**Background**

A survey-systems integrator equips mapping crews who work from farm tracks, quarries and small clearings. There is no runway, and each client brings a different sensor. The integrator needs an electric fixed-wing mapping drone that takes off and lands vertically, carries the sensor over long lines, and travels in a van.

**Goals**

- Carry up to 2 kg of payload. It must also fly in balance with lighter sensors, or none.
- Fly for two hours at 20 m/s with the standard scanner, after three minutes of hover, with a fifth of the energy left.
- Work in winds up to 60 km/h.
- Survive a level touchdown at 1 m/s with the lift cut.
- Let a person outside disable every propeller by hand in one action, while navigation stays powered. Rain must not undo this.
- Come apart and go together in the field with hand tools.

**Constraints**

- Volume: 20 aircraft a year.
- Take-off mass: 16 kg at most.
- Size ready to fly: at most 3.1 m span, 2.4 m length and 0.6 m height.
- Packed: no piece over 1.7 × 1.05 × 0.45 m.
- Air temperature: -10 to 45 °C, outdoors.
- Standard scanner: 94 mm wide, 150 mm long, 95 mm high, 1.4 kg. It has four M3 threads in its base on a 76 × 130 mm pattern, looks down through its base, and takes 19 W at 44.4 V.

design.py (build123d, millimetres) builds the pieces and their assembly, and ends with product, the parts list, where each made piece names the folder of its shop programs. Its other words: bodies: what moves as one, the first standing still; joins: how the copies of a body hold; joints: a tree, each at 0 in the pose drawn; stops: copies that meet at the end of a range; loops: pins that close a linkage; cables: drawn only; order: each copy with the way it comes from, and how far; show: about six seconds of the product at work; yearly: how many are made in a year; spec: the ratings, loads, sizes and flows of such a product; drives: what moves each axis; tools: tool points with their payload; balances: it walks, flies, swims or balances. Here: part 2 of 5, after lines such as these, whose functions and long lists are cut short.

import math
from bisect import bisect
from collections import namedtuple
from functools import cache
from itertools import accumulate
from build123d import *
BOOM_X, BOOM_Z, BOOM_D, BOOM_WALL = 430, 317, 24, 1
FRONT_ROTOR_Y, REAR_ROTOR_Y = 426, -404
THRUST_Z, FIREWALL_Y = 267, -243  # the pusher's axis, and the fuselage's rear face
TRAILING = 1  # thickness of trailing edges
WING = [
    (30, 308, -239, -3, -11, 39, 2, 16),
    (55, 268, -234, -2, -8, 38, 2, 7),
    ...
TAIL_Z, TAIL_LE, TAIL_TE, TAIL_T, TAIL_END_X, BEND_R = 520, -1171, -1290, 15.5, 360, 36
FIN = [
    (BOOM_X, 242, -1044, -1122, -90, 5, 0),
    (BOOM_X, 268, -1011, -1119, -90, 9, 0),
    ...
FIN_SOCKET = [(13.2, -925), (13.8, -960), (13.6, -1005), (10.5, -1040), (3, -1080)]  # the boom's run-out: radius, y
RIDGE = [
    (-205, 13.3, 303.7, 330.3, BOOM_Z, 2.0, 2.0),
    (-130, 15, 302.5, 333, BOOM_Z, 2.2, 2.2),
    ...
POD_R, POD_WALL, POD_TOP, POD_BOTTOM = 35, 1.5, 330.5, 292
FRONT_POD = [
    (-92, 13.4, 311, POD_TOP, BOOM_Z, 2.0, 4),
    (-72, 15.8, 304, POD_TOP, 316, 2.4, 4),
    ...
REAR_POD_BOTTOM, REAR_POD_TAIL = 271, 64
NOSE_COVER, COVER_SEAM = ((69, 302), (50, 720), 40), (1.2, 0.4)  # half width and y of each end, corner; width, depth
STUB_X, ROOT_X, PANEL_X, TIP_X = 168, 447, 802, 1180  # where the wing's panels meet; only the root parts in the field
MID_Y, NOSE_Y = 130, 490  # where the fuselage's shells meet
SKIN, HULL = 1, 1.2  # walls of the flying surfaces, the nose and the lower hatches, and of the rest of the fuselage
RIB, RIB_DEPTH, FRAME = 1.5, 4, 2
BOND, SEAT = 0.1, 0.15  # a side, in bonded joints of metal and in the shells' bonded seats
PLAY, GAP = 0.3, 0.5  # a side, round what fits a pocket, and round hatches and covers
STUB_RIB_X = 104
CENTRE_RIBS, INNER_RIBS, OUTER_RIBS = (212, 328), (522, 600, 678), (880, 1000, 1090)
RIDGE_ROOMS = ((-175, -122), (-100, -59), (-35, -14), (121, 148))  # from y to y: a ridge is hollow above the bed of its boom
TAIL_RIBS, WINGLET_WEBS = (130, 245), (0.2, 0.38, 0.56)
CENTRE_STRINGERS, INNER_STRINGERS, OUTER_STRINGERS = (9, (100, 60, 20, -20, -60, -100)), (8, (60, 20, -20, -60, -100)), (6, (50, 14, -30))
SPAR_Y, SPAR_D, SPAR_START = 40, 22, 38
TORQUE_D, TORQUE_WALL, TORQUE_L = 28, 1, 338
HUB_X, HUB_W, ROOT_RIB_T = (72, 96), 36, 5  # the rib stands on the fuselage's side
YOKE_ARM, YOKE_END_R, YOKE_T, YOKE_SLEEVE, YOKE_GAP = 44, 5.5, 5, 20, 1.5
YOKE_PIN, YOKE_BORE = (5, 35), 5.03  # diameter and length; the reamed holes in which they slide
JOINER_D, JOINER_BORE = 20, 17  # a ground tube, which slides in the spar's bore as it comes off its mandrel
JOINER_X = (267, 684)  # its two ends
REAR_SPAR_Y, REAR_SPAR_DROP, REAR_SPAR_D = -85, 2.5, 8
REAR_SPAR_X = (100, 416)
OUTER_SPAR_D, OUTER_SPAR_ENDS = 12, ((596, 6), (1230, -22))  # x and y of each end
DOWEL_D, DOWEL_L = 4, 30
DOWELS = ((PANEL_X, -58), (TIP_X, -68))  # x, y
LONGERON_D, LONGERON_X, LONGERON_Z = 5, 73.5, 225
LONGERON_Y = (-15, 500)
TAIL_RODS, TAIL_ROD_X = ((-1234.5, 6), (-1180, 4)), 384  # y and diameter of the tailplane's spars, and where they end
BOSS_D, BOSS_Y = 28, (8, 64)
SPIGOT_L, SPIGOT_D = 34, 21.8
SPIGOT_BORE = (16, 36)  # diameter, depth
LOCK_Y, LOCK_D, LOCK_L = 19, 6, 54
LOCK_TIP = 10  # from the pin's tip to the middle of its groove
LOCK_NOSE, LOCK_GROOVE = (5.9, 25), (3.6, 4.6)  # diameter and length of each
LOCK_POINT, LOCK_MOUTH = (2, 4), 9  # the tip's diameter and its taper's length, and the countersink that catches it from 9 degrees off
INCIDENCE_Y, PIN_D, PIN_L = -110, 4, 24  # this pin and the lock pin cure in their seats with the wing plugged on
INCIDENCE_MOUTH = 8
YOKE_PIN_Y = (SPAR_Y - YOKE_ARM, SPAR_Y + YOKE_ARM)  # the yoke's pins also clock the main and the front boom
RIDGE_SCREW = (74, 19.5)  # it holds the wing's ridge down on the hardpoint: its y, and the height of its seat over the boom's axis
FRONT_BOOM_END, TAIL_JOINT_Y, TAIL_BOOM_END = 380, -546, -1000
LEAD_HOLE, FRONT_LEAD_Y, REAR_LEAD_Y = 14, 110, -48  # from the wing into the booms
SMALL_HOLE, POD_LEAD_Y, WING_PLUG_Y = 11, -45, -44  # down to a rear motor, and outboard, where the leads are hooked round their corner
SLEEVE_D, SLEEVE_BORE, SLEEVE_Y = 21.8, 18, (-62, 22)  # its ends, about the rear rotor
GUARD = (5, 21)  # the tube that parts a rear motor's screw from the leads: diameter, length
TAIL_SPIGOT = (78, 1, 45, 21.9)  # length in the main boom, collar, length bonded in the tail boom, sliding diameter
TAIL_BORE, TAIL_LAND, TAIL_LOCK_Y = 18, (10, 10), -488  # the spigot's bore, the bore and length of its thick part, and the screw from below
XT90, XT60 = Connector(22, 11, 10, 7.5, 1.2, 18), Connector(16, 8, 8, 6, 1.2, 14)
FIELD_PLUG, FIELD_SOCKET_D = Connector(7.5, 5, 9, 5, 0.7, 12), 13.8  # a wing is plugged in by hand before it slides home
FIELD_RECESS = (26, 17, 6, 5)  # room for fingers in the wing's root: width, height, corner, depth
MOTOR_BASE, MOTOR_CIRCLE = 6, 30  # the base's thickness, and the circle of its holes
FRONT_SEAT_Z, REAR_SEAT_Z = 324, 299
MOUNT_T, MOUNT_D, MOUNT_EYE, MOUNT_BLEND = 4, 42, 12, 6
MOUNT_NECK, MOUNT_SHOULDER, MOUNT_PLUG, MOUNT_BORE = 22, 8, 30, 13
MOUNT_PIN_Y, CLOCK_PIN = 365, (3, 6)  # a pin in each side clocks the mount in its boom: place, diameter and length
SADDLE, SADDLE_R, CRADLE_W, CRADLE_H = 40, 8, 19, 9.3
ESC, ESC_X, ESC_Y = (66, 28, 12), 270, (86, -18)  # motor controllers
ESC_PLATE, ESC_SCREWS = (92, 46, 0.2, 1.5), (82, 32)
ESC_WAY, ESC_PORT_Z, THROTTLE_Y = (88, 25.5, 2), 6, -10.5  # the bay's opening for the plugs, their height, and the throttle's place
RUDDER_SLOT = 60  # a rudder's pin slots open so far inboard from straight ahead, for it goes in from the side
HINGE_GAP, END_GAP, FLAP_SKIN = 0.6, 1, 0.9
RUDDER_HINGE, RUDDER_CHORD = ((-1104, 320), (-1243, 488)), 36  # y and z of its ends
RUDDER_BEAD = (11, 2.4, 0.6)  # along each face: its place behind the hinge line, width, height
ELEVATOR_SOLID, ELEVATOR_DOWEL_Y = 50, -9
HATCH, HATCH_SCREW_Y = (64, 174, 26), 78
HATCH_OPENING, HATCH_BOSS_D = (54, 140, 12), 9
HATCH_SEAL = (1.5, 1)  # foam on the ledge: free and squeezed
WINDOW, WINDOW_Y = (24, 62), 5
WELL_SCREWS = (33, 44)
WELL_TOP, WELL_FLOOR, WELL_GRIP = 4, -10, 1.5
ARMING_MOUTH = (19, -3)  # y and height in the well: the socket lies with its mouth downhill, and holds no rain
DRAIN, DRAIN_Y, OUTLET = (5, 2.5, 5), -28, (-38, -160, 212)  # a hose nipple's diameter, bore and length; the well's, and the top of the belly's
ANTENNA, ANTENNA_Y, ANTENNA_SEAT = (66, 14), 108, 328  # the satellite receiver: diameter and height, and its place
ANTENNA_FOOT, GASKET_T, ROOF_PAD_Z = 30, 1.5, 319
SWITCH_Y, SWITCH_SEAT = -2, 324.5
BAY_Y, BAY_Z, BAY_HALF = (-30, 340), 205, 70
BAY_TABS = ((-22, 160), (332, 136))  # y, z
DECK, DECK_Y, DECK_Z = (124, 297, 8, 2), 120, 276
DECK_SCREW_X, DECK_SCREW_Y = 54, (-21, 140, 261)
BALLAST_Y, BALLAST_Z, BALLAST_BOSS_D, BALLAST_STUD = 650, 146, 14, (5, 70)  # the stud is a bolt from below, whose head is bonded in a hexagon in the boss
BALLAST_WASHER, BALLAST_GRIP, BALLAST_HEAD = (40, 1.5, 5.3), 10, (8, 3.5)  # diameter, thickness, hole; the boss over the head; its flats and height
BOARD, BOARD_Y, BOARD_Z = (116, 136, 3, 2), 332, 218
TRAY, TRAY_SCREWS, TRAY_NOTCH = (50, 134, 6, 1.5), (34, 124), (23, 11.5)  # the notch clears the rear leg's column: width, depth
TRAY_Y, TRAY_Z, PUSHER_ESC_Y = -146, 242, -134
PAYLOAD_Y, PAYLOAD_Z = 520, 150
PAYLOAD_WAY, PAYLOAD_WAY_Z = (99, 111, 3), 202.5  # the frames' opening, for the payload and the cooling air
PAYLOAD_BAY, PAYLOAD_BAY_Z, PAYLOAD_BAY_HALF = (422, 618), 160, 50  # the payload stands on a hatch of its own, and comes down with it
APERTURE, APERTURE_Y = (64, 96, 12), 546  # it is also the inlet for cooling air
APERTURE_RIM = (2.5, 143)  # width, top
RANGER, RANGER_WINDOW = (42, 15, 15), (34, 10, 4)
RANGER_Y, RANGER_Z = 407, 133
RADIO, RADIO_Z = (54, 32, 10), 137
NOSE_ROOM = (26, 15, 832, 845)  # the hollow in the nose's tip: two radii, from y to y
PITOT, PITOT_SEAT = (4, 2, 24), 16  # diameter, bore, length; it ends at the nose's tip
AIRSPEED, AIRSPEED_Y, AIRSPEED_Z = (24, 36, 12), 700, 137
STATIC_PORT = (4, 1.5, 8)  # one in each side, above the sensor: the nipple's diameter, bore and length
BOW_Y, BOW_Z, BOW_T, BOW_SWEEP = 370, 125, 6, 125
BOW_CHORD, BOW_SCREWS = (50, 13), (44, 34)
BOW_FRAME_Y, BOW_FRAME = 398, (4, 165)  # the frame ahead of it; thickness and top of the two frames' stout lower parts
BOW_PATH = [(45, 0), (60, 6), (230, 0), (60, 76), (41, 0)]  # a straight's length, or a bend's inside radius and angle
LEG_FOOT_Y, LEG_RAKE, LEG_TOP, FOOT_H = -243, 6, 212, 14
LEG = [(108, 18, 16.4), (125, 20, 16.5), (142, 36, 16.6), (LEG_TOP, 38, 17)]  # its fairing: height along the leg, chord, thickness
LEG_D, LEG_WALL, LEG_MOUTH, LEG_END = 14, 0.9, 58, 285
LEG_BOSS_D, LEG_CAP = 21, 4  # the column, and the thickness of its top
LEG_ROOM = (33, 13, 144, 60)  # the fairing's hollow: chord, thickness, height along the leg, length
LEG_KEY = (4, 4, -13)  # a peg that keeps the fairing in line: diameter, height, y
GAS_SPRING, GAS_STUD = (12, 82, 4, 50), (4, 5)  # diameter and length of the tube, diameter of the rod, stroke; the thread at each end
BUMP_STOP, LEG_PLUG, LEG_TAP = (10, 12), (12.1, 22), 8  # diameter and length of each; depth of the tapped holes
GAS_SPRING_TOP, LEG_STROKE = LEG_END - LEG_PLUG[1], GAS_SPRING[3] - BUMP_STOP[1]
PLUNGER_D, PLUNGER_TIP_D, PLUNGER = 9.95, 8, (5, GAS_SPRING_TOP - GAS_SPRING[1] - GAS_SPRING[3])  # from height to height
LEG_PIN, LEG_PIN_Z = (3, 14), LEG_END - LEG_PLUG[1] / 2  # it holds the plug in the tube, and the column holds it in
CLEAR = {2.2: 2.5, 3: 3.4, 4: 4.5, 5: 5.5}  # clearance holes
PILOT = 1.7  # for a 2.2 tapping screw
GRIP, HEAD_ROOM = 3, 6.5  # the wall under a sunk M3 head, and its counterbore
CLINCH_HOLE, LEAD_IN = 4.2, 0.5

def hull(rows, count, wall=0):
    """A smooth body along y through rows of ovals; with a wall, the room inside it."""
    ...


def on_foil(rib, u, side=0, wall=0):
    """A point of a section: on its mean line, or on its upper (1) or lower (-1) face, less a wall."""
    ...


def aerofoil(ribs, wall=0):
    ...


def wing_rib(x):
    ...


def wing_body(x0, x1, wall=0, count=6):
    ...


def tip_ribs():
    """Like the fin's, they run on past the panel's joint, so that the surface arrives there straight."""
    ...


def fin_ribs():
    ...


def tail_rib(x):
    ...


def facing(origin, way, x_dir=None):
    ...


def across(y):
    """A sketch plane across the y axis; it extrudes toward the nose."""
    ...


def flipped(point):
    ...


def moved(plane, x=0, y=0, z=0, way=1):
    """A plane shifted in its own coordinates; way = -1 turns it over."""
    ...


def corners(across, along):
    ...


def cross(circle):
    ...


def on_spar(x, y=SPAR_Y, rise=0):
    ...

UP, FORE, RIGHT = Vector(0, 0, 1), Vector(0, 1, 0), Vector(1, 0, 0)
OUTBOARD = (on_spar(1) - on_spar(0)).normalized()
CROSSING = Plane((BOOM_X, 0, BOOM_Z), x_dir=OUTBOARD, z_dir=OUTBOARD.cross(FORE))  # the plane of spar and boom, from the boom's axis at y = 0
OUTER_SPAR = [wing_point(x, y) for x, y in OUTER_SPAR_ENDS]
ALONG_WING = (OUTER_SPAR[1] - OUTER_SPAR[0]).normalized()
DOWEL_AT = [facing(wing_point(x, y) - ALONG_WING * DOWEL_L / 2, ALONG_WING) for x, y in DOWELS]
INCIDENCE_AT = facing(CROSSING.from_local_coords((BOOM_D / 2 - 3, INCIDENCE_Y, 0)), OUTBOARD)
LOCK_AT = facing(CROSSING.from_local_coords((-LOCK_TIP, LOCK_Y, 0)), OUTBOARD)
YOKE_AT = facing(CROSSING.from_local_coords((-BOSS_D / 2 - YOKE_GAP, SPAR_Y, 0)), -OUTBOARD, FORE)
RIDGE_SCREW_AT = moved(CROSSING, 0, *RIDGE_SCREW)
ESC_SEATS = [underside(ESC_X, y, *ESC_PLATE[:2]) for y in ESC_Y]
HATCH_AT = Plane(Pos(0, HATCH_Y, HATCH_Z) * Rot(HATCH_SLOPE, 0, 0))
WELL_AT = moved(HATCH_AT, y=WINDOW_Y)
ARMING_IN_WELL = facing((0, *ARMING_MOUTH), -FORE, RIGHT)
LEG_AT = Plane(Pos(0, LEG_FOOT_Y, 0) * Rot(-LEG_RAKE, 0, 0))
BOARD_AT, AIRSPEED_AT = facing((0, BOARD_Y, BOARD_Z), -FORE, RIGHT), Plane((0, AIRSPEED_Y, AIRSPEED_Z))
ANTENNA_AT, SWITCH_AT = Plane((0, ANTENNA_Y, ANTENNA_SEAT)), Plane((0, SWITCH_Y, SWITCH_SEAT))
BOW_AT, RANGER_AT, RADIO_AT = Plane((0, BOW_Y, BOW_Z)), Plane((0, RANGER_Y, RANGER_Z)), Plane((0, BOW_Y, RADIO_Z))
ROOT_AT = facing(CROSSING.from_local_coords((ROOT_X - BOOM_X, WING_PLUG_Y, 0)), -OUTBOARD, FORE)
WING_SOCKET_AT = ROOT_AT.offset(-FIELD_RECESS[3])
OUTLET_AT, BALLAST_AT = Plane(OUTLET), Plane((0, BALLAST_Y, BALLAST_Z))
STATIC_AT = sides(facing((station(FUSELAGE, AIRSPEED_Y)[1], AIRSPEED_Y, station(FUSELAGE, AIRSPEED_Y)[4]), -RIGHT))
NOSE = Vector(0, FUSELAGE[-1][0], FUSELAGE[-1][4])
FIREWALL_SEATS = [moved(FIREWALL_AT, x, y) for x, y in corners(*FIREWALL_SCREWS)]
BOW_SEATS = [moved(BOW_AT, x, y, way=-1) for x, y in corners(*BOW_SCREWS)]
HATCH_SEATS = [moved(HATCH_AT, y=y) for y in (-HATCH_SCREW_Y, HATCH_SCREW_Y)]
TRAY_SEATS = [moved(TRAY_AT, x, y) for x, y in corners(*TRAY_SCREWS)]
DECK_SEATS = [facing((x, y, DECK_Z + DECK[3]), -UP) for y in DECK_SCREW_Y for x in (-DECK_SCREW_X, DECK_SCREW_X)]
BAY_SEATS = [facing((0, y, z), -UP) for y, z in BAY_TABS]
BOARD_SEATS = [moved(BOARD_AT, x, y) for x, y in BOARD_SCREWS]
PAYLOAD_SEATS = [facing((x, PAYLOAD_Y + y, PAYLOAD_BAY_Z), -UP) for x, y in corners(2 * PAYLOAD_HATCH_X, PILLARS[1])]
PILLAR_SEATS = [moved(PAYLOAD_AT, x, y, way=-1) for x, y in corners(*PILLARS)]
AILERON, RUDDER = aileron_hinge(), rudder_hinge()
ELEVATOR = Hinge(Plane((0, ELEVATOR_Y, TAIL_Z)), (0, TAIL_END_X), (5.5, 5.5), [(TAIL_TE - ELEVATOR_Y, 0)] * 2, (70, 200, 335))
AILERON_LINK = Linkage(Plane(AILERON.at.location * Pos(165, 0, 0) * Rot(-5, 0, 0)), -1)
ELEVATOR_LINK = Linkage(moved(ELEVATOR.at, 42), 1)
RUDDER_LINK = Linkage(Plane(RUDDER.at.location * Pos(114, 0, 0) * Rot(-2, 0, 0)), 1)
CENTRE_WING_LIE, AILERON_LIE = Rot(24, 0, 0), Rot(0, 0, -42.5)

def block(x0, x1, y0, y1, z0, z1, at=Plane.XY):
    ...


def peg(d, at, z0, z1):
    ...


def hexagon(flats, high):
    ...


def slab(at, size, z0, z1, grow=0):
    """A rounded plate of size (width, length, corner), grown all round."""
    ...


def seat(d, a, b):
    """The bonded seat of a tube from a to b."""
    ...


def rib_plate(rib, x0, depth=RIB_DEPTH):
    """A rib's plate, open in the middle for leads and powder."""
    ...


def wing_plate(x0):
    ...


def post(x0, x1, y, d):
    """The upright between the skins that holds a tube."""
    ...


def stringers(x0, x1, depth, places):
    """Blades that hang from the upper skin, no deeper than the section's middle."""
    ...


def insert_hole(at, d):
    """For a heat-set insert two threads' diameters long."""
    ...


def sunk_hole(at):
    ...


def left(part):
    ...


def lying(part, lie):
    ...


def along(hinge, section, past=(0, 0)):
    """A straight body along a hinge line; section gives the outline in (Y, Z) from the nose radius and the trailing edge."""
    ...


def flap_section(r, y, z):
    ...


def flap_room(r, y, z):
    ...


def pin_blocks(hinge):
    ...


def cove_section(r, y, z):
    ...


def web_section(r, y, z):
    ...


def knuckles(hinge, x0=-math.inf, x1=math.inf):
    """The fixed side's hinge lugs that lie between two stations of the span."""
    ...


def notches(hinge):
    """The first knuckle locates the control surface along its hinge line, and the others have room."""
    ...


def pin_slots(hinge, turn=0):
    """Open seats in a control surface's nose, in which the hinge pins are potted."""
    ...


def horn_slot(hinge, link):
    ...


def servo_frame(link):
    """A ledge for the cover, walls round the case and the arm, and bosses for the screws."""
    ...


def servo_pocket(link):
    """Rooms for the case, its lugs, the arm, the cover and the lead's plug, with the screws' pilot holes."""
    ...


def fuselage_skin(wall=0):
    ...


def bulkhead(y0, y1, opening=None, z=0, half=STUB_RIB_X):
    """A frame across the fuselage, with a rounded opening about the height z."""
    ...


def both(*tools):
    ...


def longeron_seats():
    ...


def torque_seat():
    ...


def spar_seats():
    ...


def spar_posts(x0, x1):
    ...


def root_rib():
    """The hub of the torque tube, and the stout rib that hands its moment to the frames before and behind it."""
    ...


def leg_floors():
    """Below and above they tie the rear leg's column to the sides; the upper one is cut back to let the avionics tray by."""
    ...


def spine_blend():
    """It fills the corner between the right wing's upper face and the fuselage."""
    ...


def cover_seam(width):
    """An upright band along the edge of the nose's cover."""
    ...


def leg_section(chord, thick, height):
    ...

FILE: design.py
def fuselage_room():
    """What the shell leaves hollow between its ribs, frames and bosses"""
    ribs = both(wing_plate(STUB_RIB_X), wing_plate(STUB_X - RIB), root_rib(), post(STUB_RIB_X - 2, STUB_RIB_X + 10, REAR_SPAR_Y, REAR_SPAR_D),
                *spar_posts(STUB_X - 8, STUB_X + 3))
    blades = both(*stringers(STUB_RIB_X + RIB / 2, STUB_X - RIB / 2, *CENTRE_STRINGERS))
    seam_openings = [block(-BAY_HALF, BAY_HALF, 0, 200, 0, DECK_Z + 5), *both(slab(facing((136, MID_Y, 305), FORE, RIGHT), (48, 18, 6), -5, 5))]
    # ahead of the firewall, at the ends of the battery bay, at the two seams and ahead of the bow
    frames = [bulkhead(FIREWALL_Y - 1, FIREWALL_Y + 3, (84, 66, 30), THRUST_Z),
              bulkhead(BAY_Y[0] - FRAME, BAY_Y[0], (120, 132, 25), 246, STUB_RIB_X + 1),
              bulkhead(MID_Y - FRAME, MID_Y + FRAME, (116, 132, 15), 246, STUB_X + 4) - seam_openings,
              bulkhead(BAY_Y[1], BAY_Y[1] + FRAME, PAYLOAD_WAY, PAYLOAD_WAY_Z) - slab(facing((0, BAY_Y[1], 280), FORE, RIGHT), (70, 34, 12), -1, 5),
              bulkhead(NOSE_Y - FRAME, NOSE_Y + FRAME, PAYLOAD_WAY, PAYLOAD_WAY_Z) - peg(14, facing((0, NOSE_Y, 272), FORE), -5, 5),
              bulkhead(BOW_FRAME_Y - FRAME, BOW_FRAME_Y, PAYLOAD_WAY, PAYLOAD_WAY_Z) - slab(facing((0, BOW_FRAME_Y, 279), FORE, RIGHT), (64, 24, 10),
                                                                                            -5, 1)]
    # they lead the legs' loads and the batteries' weight into the sides
    webs = [*(block(-100, 100, y, y + BOW_FRAME[0], 90, BOW_FRAME[1]) for y in (BAY_Y[1], BOW_FRAME_Y - BOW_FRAME[0])),
            *leg_floors(),
            block(-50, 50, BALLAST_Y - RIB / 2, BALLAST_Y + RIB / 2, 100, BALLAST_Z),
            block(-RIB / 2, RIB / 2, PAYLOAD_BAY[1], BALLAST_Y + BALLAST_WASHER[0] / 2, 100, BALLAST_Z),
            *both(*(block(DECK_SCREW_X, STUB_RIB_X + 1, y - FRAME / 2, y + FRAME / 2, DECK_Z + DECK[3] + 1, 350) for y in DECK_SCREW_Y)),
            block(-9, 9, BAY_Y[0] - 10, BAY_Y[0] - 1, 100, BAY_TABS[0][1] + 8),
            *(block(-100, 100, y - RIB, y + RIB, 100, PAYLOAD_BAY_Z + 1) for y in PAYLOAD_BAY)]
    sills = both(block(BAY_HALF, 100, BAY_Y[0] - 1, BAY_Y[1] + 1, BAY_Z - 1, BAY_Z + FRAME),
                 block(PAYLOAD_BAY_HALF, 100, PAYLOAD_BAY[0] - 1, PAYLOAD_BAY[1] + 1, PAYLOAD_BAY_Z - 1, PAYLOAD_BAY_Z + FRAME),
                 *(block(PAYLOAD_BAY_HALF + 0.2, 100, at.origin.Y - 4.5, at.origin.Y + 4.5, PAYLOAD_BAY_Z - 2, PAYLOAD_BAY_Z + 9.5)
                   for at in PAYLOAD_SEATS[::2]),
                 *(block(BAY_HALF - 0.5, 100, y - 10, y + 10, LONGERON_Z - 8, LONGERON_Z + 8) for y in (LONGERON_Y[0] + 7, MID_Y, NOSE_Y + 7)))
    pedestals = [block(-TRAY_SCREWS[0] / 2 - 2, TRAY_SCREWS[0] / 2 + 2, y - 1, y + 1, 100, TRAY_Z - 0.5) - block(-9, 9, y - 2, y + 2, TRAY_Z - 13, TRAY_Z)
                 for y in (TRAY_Y - TRAY_SCREWS[1] / 2, TRAY_Y + TRAY_SCREWS[1] / 2)]
    bosses = [*(peg(10, at, -11.5, 1) for at in FIREWALL_SEATS), *(peg(HATCH_BOSS_D, at, -9, 0) for at in HATCH_SEATS + TRAY_SEATS),
              *(peg(9, at, -60, 0) for at in DECK_SEATS),
              peg(LEG_BOSS_D, LEG_AT, LEG_TOP - 5, LEG_END + LEG_CAP), peg(DRAIN[0], OUTLET_AT, -25, 0), peg(BALLAST_BOSS_D, BALLAST_AT, -25, 0),
              *(peg(STATIC_PORT[0], at, 0, STATIC_PORT[2]) for at in STATIC_AT)]
    pads = [slab(HATCH_AT, HATCH, -HATCH_SEAL[1] - FRAME, 30, GAP + RIB), peg(ANTENNA_FOOT, ANTENNA_AT, ROOF_PAD_Z - ANTENNA_SEAT, 20),
            peg(18, SWITCH_AT, ROOF_PAD_Z - SWITCH_SEAT, 20),
            *both(block(BOW_SCREWS[0] / 2 - 6, BOW_SCREWS[0] / 2 + 6, BAY_Y[1] + 1, BOW_FRAME_Y - 1, 100, RADIO_Z)),
            block(-24, 24, BOW_FRAME_Y - 2.5, RANGER_Y + 10, 100, RANGER_Z),
            slab(AIRSPEED_AT, (*AIRSPEED[:2], 2), -20, 2, PLAY + RIB), peg(PITOT[0] + 4, facing(NOSE, -FORE), 0, PITOT_SEAT)]
    with BuildPart() as room:
        add([fuselage_skin(HULL).split(across(NOSE_Y), Keep.BOTTOM), fuselage_skin(SKIN).split(across(NOSE_Y)),
             *both(wing_body(WING[0][0], STUB_X, SKIN, 8).split(Plane.YZ.offset(SPAR_START + 4)))])
        add(Solid.make_cone(*NOSE_ROOM[:2], NOSE_ROOM[3] - NOSE_ROOM[2], facing((0, NOSE_ROOM[2], NOSE.Z), FORE)))
        add(ribs + frames, mode=Mode.SUBTRACT)
        add(webs + blades, mode=Mode.SUBTRACT)
        add(sills + pedestals + bosses + pads, mode=Mode.SUBTRACT)
        add(cover_seam(3 * COVER_SEAM[0]) - fuselage_skin(HULL + COVER_SEAM[1]), mode=Mode.SUBTRACT)  # the wall is thicker under the seam
    return room.part


@cache
def fuselage():
    """The whole shell with its wing roots, before it is parted for the printer."""
    pads = [Solid.extrude(Face(leg_section(LEG[-1][1] + 2, LEG[-1][2] + 2, LEG_TOP)), LEG_AT.z_dir * 17),
            slab(BOW_AT, (60, BOW_CHORD[0] + 4, 6), 0, 10),
            peg(ANTENNA_FOOT - 1, ANTENNA_AT, -8, 0), peg(13, SWITCH_AT, -4.5, 0)]
    # the top hatch is screwed down on two bosses, which stand above the seal's ledge
    openings = [slab(HATCH_AT, HATCH, -HATCH_SEAL[1], 30, GAP) - [peg(HATCH_BOSS_D, at, -5, 0) for at in HATCH_SEATS],
                slab(HATCH_AT, HATCH_OPENING, -HATCH_SEAL[1] - FRAME - 1, 1), slab(RANGER_AT, RANGER_WINDOW, -30, 1),
                slab(AIRSPEED_AT, (*AIRSPEED[:2], 2), 0, 5, PLAY)]
    holes = [*(insert_hole(at, 4) for at in FIREWALL_SEATS + BOW_SEATS),
             *(insert_hole(at, 3) for at in HATCH_SEATS + TRAY_SEATS + DECK_SEATS + BAY_SEATS + BOARD_SEATS + PAYLOAD_SEATS),
             peg(LEG_D + 2 * SEAT, LEG_AT, LEG_TOP - 1, LEG_END), peg(CLEAR[4], LEG_AT, LEG_END - 1, LEG_END + LEG_CAP + 1),
             peg(LEG_KEY[0] + 2 * SEAT, moved(LEG_AT, y=LEG_KEY[2]), LEG_TOP - 1, LEG_TOP + LEG_KEY[1] + GAP), peg(DRAIN[1], OUTLET_AT, -25, 1),
             peg(CLEAR[5], BALLAST_AT, -25, 1), moved(BALLAST_AT, z=-BALLAST_GRIP, way=-1) * hexagon(BALLAST_HEAD[0] + 2 * SEAT, 15),
             *(peg(STATIC_PORT[1], at, -1, STATIC_PORT[2] + 1) for at in STATIC_AT),
             peg(10.5, ANTENNA_AT, -20, 1), peg(8.4, SWITCH_AT, -20, 1), peg(PITOT[0] + 2 * SEAT, facing(NOSE, FORE), -20, 1)]
    with BuildPart() as shell:
        add([fuselage_skin(), *both(wing_body(WING[0][0], STUB_X, count=8)), *pads])
        add(both(spine_blend()))
        add(cover_seam(COVER_SEAM[0]) - fuselage_skin(COVER_SEAM[1]), mode=Mode.SUBTRACT)
        add(fuselage_room(), mode=Mode.SUBTRACT)
        add([block(-110, 110, *BAY_Y, 50, BAY_Z), block(-110, 110, *PAYLOAD_BAY, 50, PAYLOAD_BAY_Z)], mode=Mode.SUBTRACT)
        add([block(-10, 10, y - 8, y + 8, z, z + 9) for y, z in BAY_TABS] + [peg(8, at, BOARD_Y - BAY_Y[1] - 1.5, 0) for at in BOARD_SEATS])
        add(openings + holes + both(*spar_seats()) + longeron_seats(), mode=Mode.SUBTRACT)
    return shell.part


def fuselage_shell(y0, y1):
    with BuildPart() as shell:
        add(fuselage())
        add(block(-200, 200, y0, y1, 0, 400), mode=Mode.INTERSECT)
    return shell.part


def make_rear_fuselage():
    return fuselage_shell(FIREWALL_Y - 10, MID_Y)


def make_middle_fuselage():
    return fuselage_shell(MID_Y, NOSE_Y)


def make_nose():
    return fuselage_shell(NOSE_Y, NOSE.Y + 10)


def make_belly_hatch():
    with BuildPart() as room:
        add(fuselage_skin(SKIN))
        add(both(block(BAY_HALF, 100, *BAY_Y, BAY_Z - RIB, BAY_Z + 5)), mode=Mode.SUBTRACT)  # rim
        add([peg(12, at, 0, 40) for at in BAY_SEATS], mode=Mode.SUBTRACT)
    with BuildPart() as hatch:
        add(fuselage_skin())
        add(block(-110, 110, BAY_Y[0] + GAP, BAY_Y[1] - GAP, 50, BAY_Z), mode=Mode.INTERSECT)
        add(room.part, mode=Mode.SUBTRACT)
        add([tool for at in BAY_SEATS for tool in sunk_hole(at)], mode=Mode.SUBTRACT)
    return hatch.part


def make_payload_hatch():
    """Two cross ribs lead the payload's weight from its four pillars to the four screws."""
    aperture = Plane((0, APERTURE_Y, 0))
    with BuildPart() as room:
        add(fuselage_skin(SKIN))
        add(both(block(PAYLOAD_BAY_HALF, 100, *PAYLOAD_BAY, PAYLOAD_BAY_Z - RIB, PAYLOAD_BAY_Z + 5)), mode=Mode.SUBTRACT)  # rim
        add([block(-100, 100, at.origin.Y - RIB, at.origin.Y + RIB, 100, PAYLOAD_Z - GAP) for at in PAYLOAD_SEATS[::2]], mode=Mode.SUBTRACT)
        add([peg(11, at, 0, 40) for at in PILLAR_SEATS] + [peg(10, at, -1, 40) for at in PAYLOAD_SEATS], mode=Mode.SUBTRACT)
        add(slab(aperture, APERTURE, 100, APERTURE_RIM[1], APERTURE_RIM[0]), mode=Mode.SUBTRACT)
    with BuildPart() as hatch:
        add(fuselage_skin())
        add(block(-110, 110, PAYLOAD_BAY[0] + GAP, PAYLOAD_BAY[1] - GAP, 50, PAYLOAD_BAY_Z), mode=Mode.INTERSECT)
        add(room.part, mode=Mode.SUBTRACT)
        add([slab(aperture, APERTURE, 100, PAYLOAD_Z), *(tool for at in PILLAR_SEATS + PAYLOAD_SEATS for tool in sunk_hole(at))], mode=Mode.SUBTRACT)
    return hatch.part


def make_top_hatch():
    with BuildPart() as room:
        add(fuselage_skin(HULL))
        add(slab(HATCH_AT, HATCH, -1, 30, -RIB), mode=Mode.INTERSECT)
        add([peg(10, at, -2, 30) for at in HATCH_SEATS] + [slab(WELL_AT, (WELL_SCREWS[0] + 8, WINDOW[1] + 7, 3), WELL_TOP, 30)], mode=Mode.SUBTRACT)
    with BuildPart() as hatch:
        add(fuselage_skin())
        add(slab(HATCH_AT, HATCH, 0, 30), mode=Mode.INTERSECT)
        add(room.part, mode=Mode.SUBTRACT)
        with Locations(WELL_AT):
            Box(*WINDOW, 40, mode=Mode.SUBTRACT)
        with Locations(*[at.offset(GRIP + 10) for at in HATCH_SEATS]):
            CounterBoreHole(CLEAR[3] / 2, HEAD_ROOM / 2, 10, 20)
        with Locations(*[moved(WELL_AT, x, y, WELL_TOP + WELL_GRIP + 10) for x, y in corners(*WELL_SCREWS)]):
            CounterBoreHole(CLEAR[2.2] / 2, 2.4, 10, 20)
    return hatch.part


def make_arming_well():
    """The black cup under the hatch's window. The arming socket lies in its front wall, above the floor, which drains at the low end."""
    with BuildPart() as well:
        with BuildSketch(Plane.XY.offset(WELL_TOP)):
            RectangleRounded(WELL_SCREWS[0] + 6, WINDOW[1] + 5, 3)
        extrude(amount=-RIB)
        with BuildSketch(Plane.XY.offset(WELL_TOP)):
            RectangleRounded(WINDOW[0] + 2 * RIB, WINDOW[1] + 2 * RIB, RIB)
        extrude(amount=WELL_FLOOR - WELL_TOP - 3)
        with BuildSketch(Plane.XY.offset(WELL_TOP)):
            with Locations(corners(*WELL_SCREWS)):
                Circle(2.8)
        extrude(amount=-6)
        with BuildSketch(Plane.XY.offset(WELL_TOP)):
            Rectangle(*WINDOW)
        extrude(amount=WELL_FLOOR - WELL_TOP, mode=Mode.SUBTRACT)
        add(block(-WINDOW[0] / 2, WINDOW[0] / 2, ARMING_MOUTH[0] + XT60.nose, WINDOW[1] / 2, WELL_FLOOR, WELL_TOP))
        with BuildSketch(ARMING_IN_WELL):
            Rectangle(XT60.width + 2 * SEAT, XT60.height + 2 * SEAT)  # XT60 socket
        extrude(amount=-2 * XT60.length, mode=Mode.SUBTRACT)
        with BuildSketch(Plane.XY.offset(WELL_FLOOR - 3)):
            with Locations((0, DRAIN_Y)):
                Circle(DRAIN[0] / 2)
        extrude(amount=-DRAIN[2])
        with Locations((0, DRAIN_Y, WELL_FLOOR)):
            Hole(DRAIN[1] / 2)
        with Locations([(x, y, WELL_TOP) for x, y in corners(*WELL_SCREWS)]):
            Hole(PILOT / 2, 7)
    return well.part


def make_rear_leg():
    with BuildPart() as leg:
        add(Solid.make_loft([leg_section(chord, thick, height) for height, chord, thick in LEG], ruled=True))
        with BuildSketch(LEG_AT.offset(LEG_TOP)):
            with Locations((0, LEG_KEY[2])):
                Circle(LEG_KEY[0] / 2)
        extrude(amount=LEG_KEY[1])
        add(Solid.extrude(Face(leg_section(*LEG_ROOM[:2], LEG_ROOM[2])), LEG_AT.z_dir * LEG_ROOM[3]), mode=Mode.SUBTRACT)
        with Locations(LEG_AT.offset(LEG_TOP)):
            Hole(LEG_D / 2 + SEAT, LEG_TOP)
    return leg.part


def make_leg_tube():
    """About the foot, as are the plunger, the plug and the cap."""
    with BuildPart() as tube:
        with BuildSketch(Plane.XY.offset(LEG_MOUTH)):
            Circle(LEG_D / 2)
            Circle(LEG_D / 2 - LEG_WALL, mode=Mode.SUBTRACT)
        extrude(amount=LEG_END - LEG_MOUTH)
        with Locations(facing((0, 0, LEG_PIN_Z), RIGHT)):
            Hole((LEG_PIN[0] + BOND) / 2)
    return tube.part


def make_leg_plunger():
    with BuildPart() as plunger:
        with BuildSketch(Plane.XY.offset(PLUNGER[0])):
            Circle(PLUNGER_TIP_D / 2)
        extrude(amount=FOOT_H - PLUNGER[0])
        with BuildSketch(Plane.XY.offset(FOOT_H)):
            Circle(PLUNGER_D / 2)
        extrude(amount=PLUNGER[1] - FOOT_H)
        ends = plunger.edges().filter_by(GeomType.CIRCLE).group_by(Axis.Z)
        chamfer(ends[0] + ends[-1], LEAD_IN)
        with Locations((0, 0, PLUNGER[1])):
            Hole(GAS_STUD[0] / 2, LEG_TAP)  # M4 for the gas spring's rod
            Hole(3.3 / 2, LEG_TAP + 2)
    return plunger.part


def make_leg_plug():
    """It hands the gas spring's thrust to the column's top."""
    with BuildPart() as plug:
        with BuildSketch(Plane.XY.offset(GAS_SPRING_TOP)):
            Circle(LEG_PLUG[0] / 2)
            Circle(3.3 / 2, mode=Mode.SUBTRACT)
        extrude(amount=LEG_PLUG[1])
        chamfer(plug.edges().filter_by(GeomType.CIRCLE).group_by(SortBy.RADIUS)[-1], LEAD_IN)
        with Locations(facing((0, 0, GAS_SPRING_TOP), -UP), facing((0, 0, LEG_END), UP)):
            Hole(GAS_STUD[0] / 2, LEG_TAP)  # M4 for the gas spring and the screw
        with Locations(facing((0, 0, LEG_PIN_Z), RIGHT)):
            Hole((LEG_PIN[0] + BOND) / 2)
    return plug.part


def bow_line():
    """Stations along the middle of the bow's right half, one list to a straight or bend: length so far, x, z, slope."""
    s, x, z, slope, runs = 0, 0, -BOW_T / 2, 0, []
    for size, angle in BOW_PATH:
        r, turns = size + BOW_T / 2, [math.radians(angle) * k / 4 for k in range(5)]
        if angle:
            runs.append([(s + r * t, x + r * (math.sin(slope + t) - math.sin(slope)), z + r * (math.cos(slope + t) - math.cos(slope)), slope + t)
                         for t in turns])
        else:
            runs.append([(s, x, z, slope), (s + size, x + size * math.cos(slope), z - size * math.sin(slope), slope)])
        s, x, z, slope = runs[-1][-1]
    return runs


def bow_edges(s):
    """y of the bow's rear and front edge at the length s from its middle."""
    share = max(s - BOW_PATH[0][0], 0) / (bow_line()[-1][-1][0] - BOW_PATH[0][0])
    chord = BOW_CHORD[0] + (BOW_CHORD[1] - BOW_CHORD[0]) * share
    return -BOW_SWEEP * share - chord / 2, -BOW_SWEEP * share + chord / 2


def make_landing_bow():
    def section(s, x, z, slope):
        normal = Vector(math.sin(slope), 0, math.cos(slope)) * BOW_T / 2
        rear, front = (Vector(x, y, z) for y in bow_edges(s))
        return Wire.make_polygon([rear - normal, front - normal, front + normal, rear + normal])

    with BuildPart() as bow:
        add(both(*(Solid.make_loft([section(*at) for at in run], ruled=len(run) == 2) for run in bow_line())))
        with Locations(corners(*BOW_SCREWS)):
            Hole(CLEAR[4] / 2, BOW_T)
    return bow.part


# ---------------------------------------------------------------- wing
def boom_ridge(wall=0, count=6):
    return Pos(BOOM_X, 0, 0) * hull(RIDGE, count, wall)


def hardpoint_way(d, y0, y1):
    """The slot through which the hardpoint goes in from outboard."""
    with BuildPart() as way:
        with BuildSketch(facing(CROSSING.from_local_coords((20, y0 - SEAT, 0)), FORE, OUTBOARD)):
            SlotCenterToCenter(40, d + 2 * SEAT)
        extrude(amount=y1 - y0 + 2 * SEAT)
    return way.part


def yoke_outline(grow=0):
    """A hub and two arms that taper to their pins."""
    hub, end, slope = TORQUE_D / 2 + grow, YOKE_END_R + grow, math.asin((TORQUE_D / 2 - YOKE_END_R) / YOKE_ARM)
    with BuildSketch() as outline:
        with BuildLine():
            near, far = (Vector(x + r * math.sin(slope), r * math.cos(slope)) for x, r in ((0, hub), (YOKE_ARM, end)))
            ThreePointArc(flipped(near), (0, hub), near)
            Line(near, far)
            ThreePointArc(far, (YOKE_ARM + end, 0), (far.X, -far.Y))
            Line((far.X, -far.Y), (near.X, -near.Y))
            ThreePointArc((near.X, -near.Y), (0, -hub), -near)
            Line(-near, -far)
            ThreePointArc(-far, (-YOKE_ARM - end, 0), flipped(far))
            Line(flipped(far), flipped(near))
        make_face()
    return outline.sketch


def yoke_way():
    """Yoke and torque tube go in from outboard, ahead of the hardpoint."""
    with BuildPart() as way:
        extrude(YOKE_AT.offset(YOKE_T + YOKE_GAP) * yoke_outline(PLAY), amount=60, dir=OUTBOARD)
    return way.part


@cache
def centre_wing():
    end_wall = BOOM_X - BOSS_D / 2 - RIB
    ribs = [*(wing_plate(x) for x in (STUB_X, *CENTRE_RIBS)), *(p for x in (STUB_X + 2, *CENTRE_RIBS) for p in spar_posts(x - 4, x + 5)),
            post(end_wall - 4, end_wall + 5, REAR_SPAR_Y, REAR_SPAR_D)]
    screws = [moved(at, x, y) for at in ESC_SEATS for x, y in corners(*ESC_SCREWS)]
    seats = [torque_seat(), seat(REAR_SPAR_D, *(on_spar(x, REAR_SPAR_Y, -REAR_SPAR_DROP) for x in (STUB_X - 5, REAR_SPAR_X[1]))),
             peg(BOOM_D + 2 * SEAT, facing((BOOM_X, 0, BOOM_Z), FORE), -250, 250),
             hardpoint_way(BOSS_D, *BOSS_Y), hardpoint_way(SPIGOT_D, BOSS_Y[0] - SPIGOT_L, BOSS_Y[1] + SPIGOT_L)]
    holes = [*(peg(LEAD_HOLE, facing((BOOM_X, y, BOOM_Z), -RIGHT), 0, 20) for y in (FRONT_LEAD_Y, REAR_LEAD_Y)),
             *(peg(SMALL_HOLE, facing((BOOM_X, y, BOOM_Z), RIGHT), 0, 20) for y in (FRONT_LEAD_Y, WING_PLUG_Y)),
             peg(PIN_D + 2 * PLAY, INCIDENCE_AT, 0, PIN_L), peg(5, moved(CROSSING, y=LOCK_Y), 0, 30),
             peg(CLEAR[3], RIDGE_SCREW_AT, -RIDGE_SCREW[1], 1), peg(HEAD_ROOM, RIDGE_SCREW_AT, 0, 10),
             Solid.make_cone(1, INCIDENCE_MOUTH / 2 + 1, INCIDENCE_MOUTH / 2, moved(ROOT_AT, INCIDENCE_Y - WING_PLUG_Y, 0, INCIDENCE_MOUTH / 2 - 1, -1))]
    bays = [tool for at in ESC_SEATS
            for tool in (slab(at, ESC_PLATE, -10, 0, GAP), slab(at, (ESC[0] + 4, ESC[1] + 4, 2), -1, RIB + 1), slab(at, ESC_WAY, -0.5, RIB + 0.5))]
    with BuildPart() as room:
        add(wing_body(STUB_X, ROOT_X, SKIN))
        split(bisect_by=Plane.YZ.offset(end_wall), keep=Keep.BOTTOM)
        add(ribs + [slab(at, ESC_PLATE, -10, RIB, 3) for at in ESC_SEATS] + [peg(6, at, 0, 7) for at in screws], mode=Mode.SUBTRACT)
        add(stringers(STUB_X + RIB / 2, end_wall + 1, *CENTRE_STRINGERS), mode=Mode.SUBTRACT)
    with BuildPart() as panel:
        add([wing_body(STUB_X, ROOT_X), boom_ridge()])
        add(room.part, mode=Mode.SUBTRACT)
        add([boom_ridge(RIB, 12) & block(0, ROOT_X, *ends, BOOM_Z - BOOM_D / 4, 400) for ends in RIDGE_ROOMS], mode=Mode.SUBTRACT)
        add(seats + holes + bays + [peg(PILOT, at, -1, 6) for at in screws], mode=Mode.SUBTRACT)
        add(yoke_way(), mode=Mode.SUBTRACT)
    return panel.part


def make_right_centre_wing():
    return lying(centre_wing(), CENTRE_WING_LIE)


def make_left_centre_wing():
    return lying(left(centre_wing()), CENTRE_WING_LIE)


def outer_spar_y(x):
    return (OUTER_SPAR[0] + ALONG_WING * (x - OUTER_SPAR[0].X)).Y


def outer_posts(x0, x1):
    return post(x0, x1, outer_spar_y((x0 + x1) / 2), OUTER_SPAR_D)


def shear_web(x):
    """One solid post round both tubes, where the outer spar hands its bending to the joiner."""
    return block(x - 4, x + 5, outer_spar_y(x) - OUTER_SPAR_D / 2 - 3, SPAR_Y + JOINER_D / 2 + 3, 200, 600)


def dowel_post(k):
    x, y = DOWELS[k]
    return post(x - DOWEL_L / 2 - 2, x + DOWEL_L / 2 + 2, y, DOWEL_D + 2)


def outer_seats():
    return [seat(OUTER_SPAR_D, *OUTER_SPAR), *(peg(DOWEL_D + 2 * SEAT, at, -0.5, DOWEL_L + 0.5) for at in DOWEL_AT)]

@cache
def make_right_inner_wing():
    with BuildPart() as room:
        add(wing_body(ROOT_X + FRAME, PANEL_X + 1, SKIN))
        add([wing_plate(x) for x in (*INNER_RIBS, PANEL_X - RIB)], mode=Mode.SUBTRACT)
        add([post(ROOT_X, ROOT_X + 14, SPAR_Y, JOINER_D), post(ROOT_X, ROOT_X + 30, LOCK_Y, LOCK_D), post(ROOT_X, ROOT_X + 19, INCIDENCE_Y, PIN_D),
             dowel_post(0),
             post(INNER_RIBS[0] - 4, INNER_RIBS[0] + 5, SPAR_Y, JOINER_D), *map(shear_web, INNER_RIBS[1:]), outer_posts(PANEL_X - 7, PANEL_X + 2)],
            mode=Mode.SUBTRACT)
        add([slab(ROOT_AT, FIELD_RECESS, -FIELD_RECESS[3] - RIB, 1, RIB), peg(FIELD_SOCKET_D + 4, WING_SOCKET_AT, -FIELD_PLUG.length - RIB, 0),
             *stringers(ROOT_X + 1, PANEL_X - RIB / 2, *INNER_STRINGERS)], mode=Mode.SUBTRACT)
    with BuildPart() as panel:
        add(wing_body(ROOT_X, PANEL_X))
        add(room.part, mode=Mode.SUBTRACT)
        add([seat(JOINER_D, *map(on_spar, JOINER_X)), peg(LOCK_D + 2 * SEAT, LOCK_AT, 0, LOCK_L + SEAT),
             peg(PIN_D + 2 * SEAT, INCIDENCE_AT, 0, PIN_L + SEAT), *outer_seats()], mode=Mode.SUBTRACT)
        add([slab(ROOT_AT, FIELD_RECESS, -FIELD_RECESS[3], 2), peg(FIELD_SOCKET_D + 2 * SEAT, WING_SOCKET_AT, -FIELD_PLUG.length, 1),
             peg(TAIL_LAND[0], WING_SOCKET_AT, -FIELD_PLUG.length - 3, 0)], mode=Mode.SUBTRACT)
    return panel.part


def aileron_bay(section, past):
    return AILERON.at * along(AILERON, section, (past, past))


@cache
def make_right_outer_wing():
    with BuildPart() as room:
        add(wing_body(PANEL_X - 1, TIP_X + 1, SKIN, 4))
        add([wing_plate(x) for x in (PANEL_X, *OUTER_RIBS, TIP_X - RIB)], mode=Mode.SUBTRACT)
        add([outer_posts(x - 4, x + 5) for x in (PANEL_X + 2, *OUTER_RIBS, TIP_X - 3)] + [dowel_post(0), dowel_post(1)], mode=Mode.SUBTRACT)
        add([aileron_bay(web_section, 8), *servo_frame(AILERON_LINK)], mode=Mode.SUBTRACT)
        add(stringers(PANEL_X + RIB / 2, OUTER_RIBS[-1] + RIB / 2, *OUTER_STRINGERS), mode=Mode.SUBTRACT)
    with BuildPart() as panel:
        add(wing_body(PANEL_X, TIP_X, count=4))
        add(room.part, mode=Mode.SUBTRACT)
        add(aileron_bay(cove_section, 0), mode=Mode.SUBTRACT)
        add(knuckles(AILERON, x1=TIP_X))
        add([*outer_seats(), *servo_pocket(AILERON_LINK)], mode=Mode.SUBTRACT)
    return panel.part


def winglet_web(u):
    """It holds the two skins apart round the winglet's bend, at the share u of the chord."""
    sections = []
    for rib in tip_ribs():
        if rib[0] > OUTER_SPAR[1].X + 5 and rib[5] > 6:
            middle, rise = on_foil(rib, u), (on_foil(rib, u, 1) - on_foil(rib, u, -1)).normalized() * 10
            sections.append(Wire.make_polygon([middle + rise * i + FORE * RIB / 2 * j for i, j in ((-1, -1), (1, -1), (1, 1), (-1, 1))]))
    return Solid.make_loft(sections)


@cache
def make_right_wing_tip():
    with BuildPart() as room:
        add(aerofoil([rib for rib in tip_ribs() if rib[5] > 8], SKIN))
        add([winglet_web(u) for u in WINGLET_WEBS], mode=Mode.SUBTRACT)
        add([rib_plate(wing_rib(TIP_X), TIP_X, 3), outer_posts(TIP_X - 2, TIP_X + 7), outer_posts(OUTER_SPAR[1].X - 8, OUTER_SPAR[1].X + 3),
             dowel_post(1)], mode=Mode.SUBTRACT)
        add(aileron_bay(web_section, 28), mode=Mode.SUBTRACT)
    with BuildPart() as tip:
        add(aerofoil(tip_ribs()))
        split(bisect_by=Plane.YZ.offset(TIP_X))
        add(room.part, mode=Mode.SUBTRACT)
        add(aileron_bay(cove_section, 0), mode=Mode.SUBTRACT)
        add(knuckles(AILERON, x0=TIP_X))
        add(outer_seats(), mode=Mode.SUBTRACT)
    return tip.part


def make_left_inner_wing():
    return left(make_right_inner_wing())


def make_left_outer_wing():
    return left(make_right_outer_wing())


def make_left_wing_tip():
    return left(make_right_wing_tip())


@cache
def aileron():
    horn_x = AILERON.at.to_local_coords(AILERON_LINK.at.origin).X
    with BuildPart() as flap:
        add(along(AILERON, flap_section, (-END_GAP, -END_GAP)))
        add(along(AILERON, flap_room) - [block(horn_x - 4, horn_x + 4, -100, 10, -10, 10), *pin_blocks(AILERON)], mode=Mode.SUBTRACT)
        add([*pin_slots(AILERON), horn_slot(AILERON, AILERON_LINK), *notches(AILERON)], mode=Mode.SUBTRACT)
    return flap.part


def make_right_aileron():
    return lying(aileron(), AILERON_LIE)


def make_left_aileron():
    return lying(left(aileron()), AILERON_LIE.inverse())


# ---------------------------------------------------------------- tail
def tail_rod_seats():
    return [seat(d, Vector(-TAIL_ROD_X, y, TAIL_Z), Vector(TAIL_ROD_X, y, TAIL_Z)) for y, d in TAIL_RODS]


def tail_posts(x0, x1):
    return [post(x0, x1, y, d + 1) for y, d in TAIL_RODS]


def tailplane(link=None):
    with BuildPart() as room:
        add(aerofoil([tail_rib(-1), tail_rib(TAIL_END_X + 1)], SKIN))
        add([rib_plate(tail_rib(0), x, 3) for x in (0, *TAIL_RIBS, TAIL_END_X - RIB)], mode=Mode.SUBTRACT)
        add([p for x in (1, *TAIL_RIBS, TAIL_END_X - 2) for p in tail_posts(x - 3, x + 4)], mode=Mode.SUBTRACT)
        add([ELEVATOR.at * along(ELEVATOR, web_section, (2, 2))] + (servo_frame(link) if link else []), mode=Mode.SUBTRACT)
    with BuildPart() as half:
        add(aerofoil([tail_rib(0), tail_rib(TAIL_END_X)]))
        add(room.part, mode=Mode.SUBTRACT)
        add(ELEVATOR.at * along(ELEVATOR, cove_section, (1, 1)), mode=Mode.SUBTRACT)
        add(knuckles(ELEVATOR))
        add([*tail_rod_seats(), *(servo_pocket(link) if link else [])], mode=Mode.SUBTRACT)
    return half.part


def make_right_tailplane():
    return tailplane(ELEVATOR_LINK)


def make_left_tailplane():
    return left(tailplane())


def elevator(link=None):
    with BuildPart() as flap:
        add(along(ELEVATOR, flap_section, (0, -END_GAP)))
        add(along(ELEVATOR, flap_room, (-ELEVATOR_SOLID, 0)) - pin_blocks(ELEVATOR), mode=Mode.SUBTRACT)
        add([*pin_slots(ELEVATOR), peg(DOWEL_D + 2 * SEAT, Plane.YZ.shift_origin((0, ELEVATOR_DOWEL_Y, 0)), -1, DOWEL_L / 2 + 0.5),
             *notches(ELEVATOR)], mode=Mode.SUBTRACT)
        if link:
            add(horn_slot(ELEVATOR, link), mode=Mode.SUBTRACT)
    return flap.part


def make_right_elevator():
    return elevator(ELEVATOR_LINK)


def make_left_elevator():
    return left(elevator())


def rudder_band(gap):
    """What lies between the rudder's two level ends."""
    return block(BOOM_X - 30, BOOM_X + 30, -1400, -1000, RUDDER_HINGE[0][1] + gap, RUDDER_HINGE[1][1] - gap)


def fin_socket(wall=0):
    """The spindle in which the boom runs out; with a wall, its hollow behind the boom's end."""
    points = [(r - wall, y) for r, y in FIN_SOCKET] if not wall else [(BOOM_D / 2 - 2, TAIL_BOOM_END + 1), (BOOM_D / 2 - 2, TAIL_BOOM_END - 15),
                                                                      (3, FIN_SOCKET[-1][1] + 14)]
    with BuildPart() as socket:
        with BuildSketch():
            with BuildLine():
                Polyline(points) if wall else Spline(points)
                Polyline(points[-1], (0, points[-1][1]), (0, points[0][1]), points[0])
            make_face()
        revolve(axis=Axis.Y)
    return Pos(BOOM_X, 0, BOOM_Z) * Rot(0, 90, 0) * socket.part


@cache
def make_right_fin():
    with BuildPart() as room:
        add(aerofoil(fin_ribs(), SKIN))
        split(bisect_by=Plane.XY.offset(FIN[1][1]))
        add([rib_plate(tail_rib(0), TAIL_END_X, 3), *tail_posts(TAIL_END_X - 20, TAIL_ROD_X + 3)], mode=Mode.SUBTRACT)
        add([RUDDER.at * along(RUDDER, web_section, (-6, 0)) & block(BOOM_X - 14, BOOM_X + 30, -1400, -1000, RUDDER_HINGE[0][1] - 2, 600),
             *servo_frame(RUDDER_LINK),
             peg(BOOM_D + 2.4, facing((BOOM_X, TAIL_BOOM_END - 2, BOOM_Z), FORE), 0, 100)], mode=Mode.SUBTRACT)
    with BuildPart() as fin:
        add(aerofoil(fin_ribs()))
        split(bisect_by=Plane.YZ.offset(TAIL_END_X))
        add(fin_socket())
        add(room.part, mode=Mode.SUBTRACT)
        add([peg(BOOM_D + 2 * SEAT, facing((BOOM_X, TAIL_BOOM_END, BOOM_Z), FORE), 0, 100), fin_socket(SKIN)], mode=Mode.SUBTRACT)
        add(RUDDER.at * along(RUDDER, cove_section, (0, 15)) & rudder_band(0), mode=Mode.SUBTRACT)
        add(knuckles(RUDDER))
        add([*tail_rod_seats(), *servo_pocket(RUDDER_LINK)], mode=Mode.SUBTRACT)
    return fin.part


def make_left_fin():
    return left(make_right_fin())


@cache
def make_right_rudder():
    with BuildPart() as flap:
        add(along(RUDDER, flap_section))
        with BuildSketch(Plane.YZ.offset(RUDDER.ends[0])):
            behind, wide, high = RUDDER_BEAD
            with Locations((-behind, 0)):
                SlotOverall(2 * (RUDDER.nose[0] - (RUDDER.nose[0] - TRAILING / 2) * behind / RUDDER_CHORD + high), wide, rotation=90)
        extrude(amount=RUDDER.ends[1] - RUDDER.ends[0])
        add(RUDDER.at.location.inverse() * rudder_band(1.5), mode=Mode.INTERSECT)
        add([*pin_slots(RUDDER, RUDDER_SLOT), horn_slot(RUDDER, RUDDER_LINK), *notches(RUDDER)], mode=Mode.SUBTRACT)
    return flap.part


def make_left_rudder():
    return left(make_right_rudder())


# ---------------------------------------------------------------- pods
def teardrop(r, tail, half):
    """A circle drawn out aft to a blunt end of that half width."""
    with BuildSketch() as drop:
        with BuildLine():
            ThreePointArc((r, 0), (0, r), (-r, 0))
            TangentArc((r, 0), (half, -tail), tangent=(0, -1))
            TangentArc((-r, 0), (-half, -tail), tangent=(0, -1))
            Line((half, -tail), (-half, -tail))
        make_face()
    return drop.sketch


def make_front_pod():
    """About the motor's seat. It is open below, and drops on over mount and boom."""
    half, boom_z = BOOM_D / 2 + SEAT, BOOM_Z - FRONT_SEAT_Z
    with BuildPart() as pod:
        add(Pos(0, 0, -FRONT_SEAT_Z) * hull(FRONT_POD, 16))
        add(Pos(0, 0, -FRONT_SEAT_Z) * hull(FRONT_POD, 16, POD_WALL) & block(-50, 50, -70, POD_R - 6, -50, MOUNT_T + BOND), mode=Mode.SUBTRACT)
        with BuildSketch(Plane.XY.offset(-1)):
            Circle(POD_R - 2.5)
            Polygon((29.5, -13), (-29.5, -13), (-half + 1, -66), (half - 1, -66), align=None)
        extrude(amount=-50, mode=Mode.SUBTRACT)
        with BuildSketch(Plane.XY.offset(MOUNT_T + BOND)):
            Circle(MOUNT_D / 2 + 4)
            Rectangle(MOUNT_NECK + 1, FRONT_ROTOR_Y - FRONT_BOOM_END + 1, align=(Align.CENTER, Align.MAX))
        extrude(amount=-10, mode=Mode.SUBTRACT)
        with BuildSketch(Plane.XZ.offset(FRONT_ROTOR_Y - FRONT_BOOM_END - 1)):
            with Locations((0, boom_z - 20)):
                SlotCenterToCenter(40, 2 * half, rotation=90)
        extrude(amount=60, mode=Mode.SUBTRACT)
        with BuildSketch():
            with Locations((0, 0), *cross(MOTOR_CIRCLE)):
                Circle(HEAD_ROOM / 2)
        extrude(amount=10, mode=Mode.SUBTRACT)
        with BuildSketch(Plane.YZ):  # vents
            with Locations((14, -5)):
                SlotOverall(17, 3.5)
        extrude(amount=POD_R + 1, both=True, mode=Mode.SUBTRACT)
    return pod.part


@cache
def make_right_rear_pod():
    """About the motor's seat."""
    top, bottom = MOUNT_T + BOND + POD_WALL, REAR_POD_BOTTOM - REAR_SEAT_Z
    with BuildPart() as pod:
        extrude(Plane.XY.offset(bottom) * teardrop(POD_R, REAR_POD_TAIL, 3), amount=top - bottom, dir=UP)
        fillet(pod.edges().group_by(Axis.Z)[-1], 2.5)
        extrude(Plane.XY.offset(bottom) * teardrop(POD_R - POD_WALL, REAR_POD_TAIL - 2, 2.5), amount=top - bottom - POD_WALL, dir=UP,
                mode=Mode.SUBTRACT)
        with BuildSketch():
            Rectangle(CRADLE_W + 2 * PLAY, SADDLE + 2 * PLAY)
            with Locations(cross(MOTOR_CIRCLE)[:2]):
                Circle(HEAD_ROOM / 2)
            with Locations((0, POD_LEAD_Y)):
                Circle(SMALL_HOLE / 2)
            with Locations((25, 10)):
                SlotOverall(12, 5, rotation=110)
        extrude(amount=top, mode=Mode.SUBTRACT)
        with BuildSketch(Plane.YZ):  # vent on the outer side
            with Locations((-11, -4)):
                SlotOverall(26, 3.5)
        extrude(amount=POD_R + 1, mode=Mode.SUBTRACT)
    return pod.part


def make_left_rear_pod():
    return left(make_right_rear_pod())


# ---------------------------------------------------------------- booms and their fittings
def make_hardpoint():
    """About the boom's axis at y = 0, 40 behind the point where the spar crosses it."""
    rear, front = BOSS_Y[0] - SPIGOT_L, BOSS_Y[1] + SPIGOT_L
    with BuildPart() as point:
        with BuildSketch(across(rear)):
            Circle(SPIGOT_D / 2)
        extrude(amount=front - rear)
        with BuildSketch(across(BOSS_Y[0])):
            Circle(BOSS_D / 2)
        extrude(amount=BOSS_Y[1] - BOSS_Y[0])
        rims = point.edges().filter_by(GeomType.CIRCLE)
        chamfer(rims.group_by(SortBy.RADIUS)[-1] + rims.group_by(Axis.Y)[0] + rims.group_by(Axis.Y)[-1], LEAD_IN)
        with Locations(across(front), moved(across(rear), way=-1)):
            Hole(SPIGOT_BORE[0] / 2, SPIGOT_BORE[1])
        with Locations(facing((0, SPAR_Y, 0), RIGHT)):
            Hole(SPAR_D / 2 + BOND)
        with Locations(facing((0, LOCK_Y, 0), RIGHT)):
            Hole(LOCK_D / 2)
        with Locations(*[facing((side * BOSS_D / 2, LOCK_Y, 0), RIGHT * side) for side in (1, -1)]):
            CounterSinkHole(LOCK_D / 2, LOCK_MOUTH / 2, BOSS_D / 2, 90)
        with Locations(*[facing((0, y, 0), RIGHT) for y in YOKE_PIN_Y]):
            Hole((YOKE_PIN[0] + BOND) / 2)
        with Locations((0, RIDGE_SCREW[0], SPIGOT_D / 2)):
            Hole(3 / 2, SPIGOT_D / 2)  # M3 for the ridge's screw
        with Locations((0, LOCK_Y, BOSS_D / 2)):
            Hole(4 / 2, BOSS_D / 2)  # M4 for the wing lock's screw
    return point.part


def make_torque_yoke():
    """Its sleeve is bonded in the torque tube, and runs on the spar."""
    with BuildPart() as yoke:
        extrude(yoke_outline(), amount=YOKE_T, dir=UP)
        with BuildSketch(Plane.XY.offset(YOKE_T)):
            Circle(TORQUE_D / 2 - TORQUE_WALL - BOND)
        extrude(amount=YOKE_SLEEVE)
        Hole(SPAR_D / 2 + BOND)
        with GridLocations(2 * YOKE_ARM, 0, 2, 1):
            Hole(YOKE_BORE / 2)
    return yoke.part


def make_spar_bush():
    """In the hub it fills the room between spar and torque tube."""
    return rod(TORQUE_D - 2 * TORQUE_WALL - 2 * SEAT, HUB_X[1] - HUB_X[0], SPAR_D + 2 * SEAT)


def make_lock_pin():
    groove_d, groove_w = LOCK_GROOVE
    with BuildPart() as pin:
        with BuildSketch(Plane.XZ):
            Rectangle(LOCK_D / 2, LOCK_L, align=Align.MIN)
            Polygon((LOCK_POINT[0] / 2, 0), (LOCK_D, 0), (LOCK_D, LOCK_NOSE[1]), (LOCK_NOSE[0] / 2, LOCK_NOSE[1]), (LOCK_NOSE[0] / 2, LOCK_POINT[1]),
                    align=None, mode=Mode.SUBTRACT)
        revolve(axis=Axis.Z)
        chamfer(pin.edges().filter_by(GeomType.CIRCLE).group_by(Axis.Z)[-1], LEAD_IN)
        with BuildSketch(Plane.XY.offset(LOCK_TIP)):
            Circle(LOCK_D)
            Circle(groove_d / 2, mode=Mode.SUBTRACT)
        extrude(amount=groove_w / 2, both=True, mode=Mode.SUBTRACT)
    return pin.part


def boom(y0, y1, holes=()):
    """A length of boom about its axis; each hole is a diameter and the way in through one wall."""
    with BuildPart() as length:
        with BuildSketch(across(y0)):
            Circle(BOOM_D / 2)
            Circle(BOOM_D / 2 - BOOM_WALL, mode=Mode.SUBTRACT)
        extrude(amount=y1 - y0)
        for d, y, way in holes:
            with Locations(facing(way * BOOM_D / 2 + FORE * y, way)):
                Hole(d / 2, BOOM_D / 2)
    return length.part


def boom_holes(name, side):
    """Diameter, y and side of each hole in a boom's wall."""
    rear_pin, front_pin = ([(YOKE_PIN[0] + BOND, y, way) for way in (OUTBOARD, -OUTBOARD)] for y in YOKE_PIN_Y)
    screws = [(CLEAR[3], REAR_ROTOR_Y + y, way) for _, y in cross(MOTOR_CIRCLE)[2:] for way in (UP, -UP)]
    main = [*rear_pin, (SMALL_HOLE, WING_PLUG_Y, RIGHT), (LEAD_HOLE, REAR_LEAD_Y, -RIGHT), (PIN_D + 2 * BOND, INCIDENCE_Y, OUTBOARD),
            *screws, (SMALL_HOLE, REAR_ROTOR_Y + POD_LEAD_Y, -UP), (4.2, TAIL_LOCK_Y, -UP)]
    front = [*front_pin, (CLEAR[3], RIDGE_SCREW[0], CROSSING.z_dir), (SMALL_HOLE, FRONT_LEAD_Y, RIGHT), (LEAD_HOLE, FRONT_LEAD_Y, -RIGHT),
             *((CLOCK_PIN[0] + BOND, MOUNT_PIN_Y, way) for way in (RIGHT, -RIGHT))]
    return [(d, y, way if side == "right" else flipped(way)) for d, y, way in {"front": front, "main": main}[name]]


def make_right_front_boom():
    return boom(BOSS_Y[1], FRONT_BOOM_END, boom_holes("front", "right"))


def make_left_front_boom():
    return boom(BOSS_Y[1], FRONT_BOOM_END, boom_holes("front", "left"))


def make_right_main_boom():
    return boom(TAIL_JOINT_Y, BOSS_Y[0], boom_holes("main", "right"))


def make_left_main_boom():
    return boom(TAIL_JOINT_Y, BOSS_Y[0], boom_holes("main", "left"))


def make_tail_boom():
    return boom(TAIL_BOOM_END, TAIL_JOINT_Y - TAIL_SPIGOT[1])


def make_boom_sleeve():
    """About the rear rotor. It keeps the motor's screws from crushing the boom, and more than makes up for the leads' hole."""
    with BuildPart() as sleeve:
        with BuildSketch(across(SLEEVE_Y[0])):
            Circle(SLEEVE_D / 2)
            Circle(SLEEVE_BORE / 2, mode=Mode.SUBTRACT)
        extrude(amount=SLEEVE_Y[1] - SLEEVE_Y[0])
        with Locations(cross(MOTOR_CIRCLE)[2:]):
            Hole((GUARD[0] + BOND) / 2)
        with Locations(facing((0, POD_LEAD_Y, -SLEEVE_D / 2), -UP)):
            Hole(SMALL_HOLE / 2, SLEEVE_D / 2)
    return sleeve.part


def make_screw_guard():
    return rod(*GUARD, CLEAR[3])
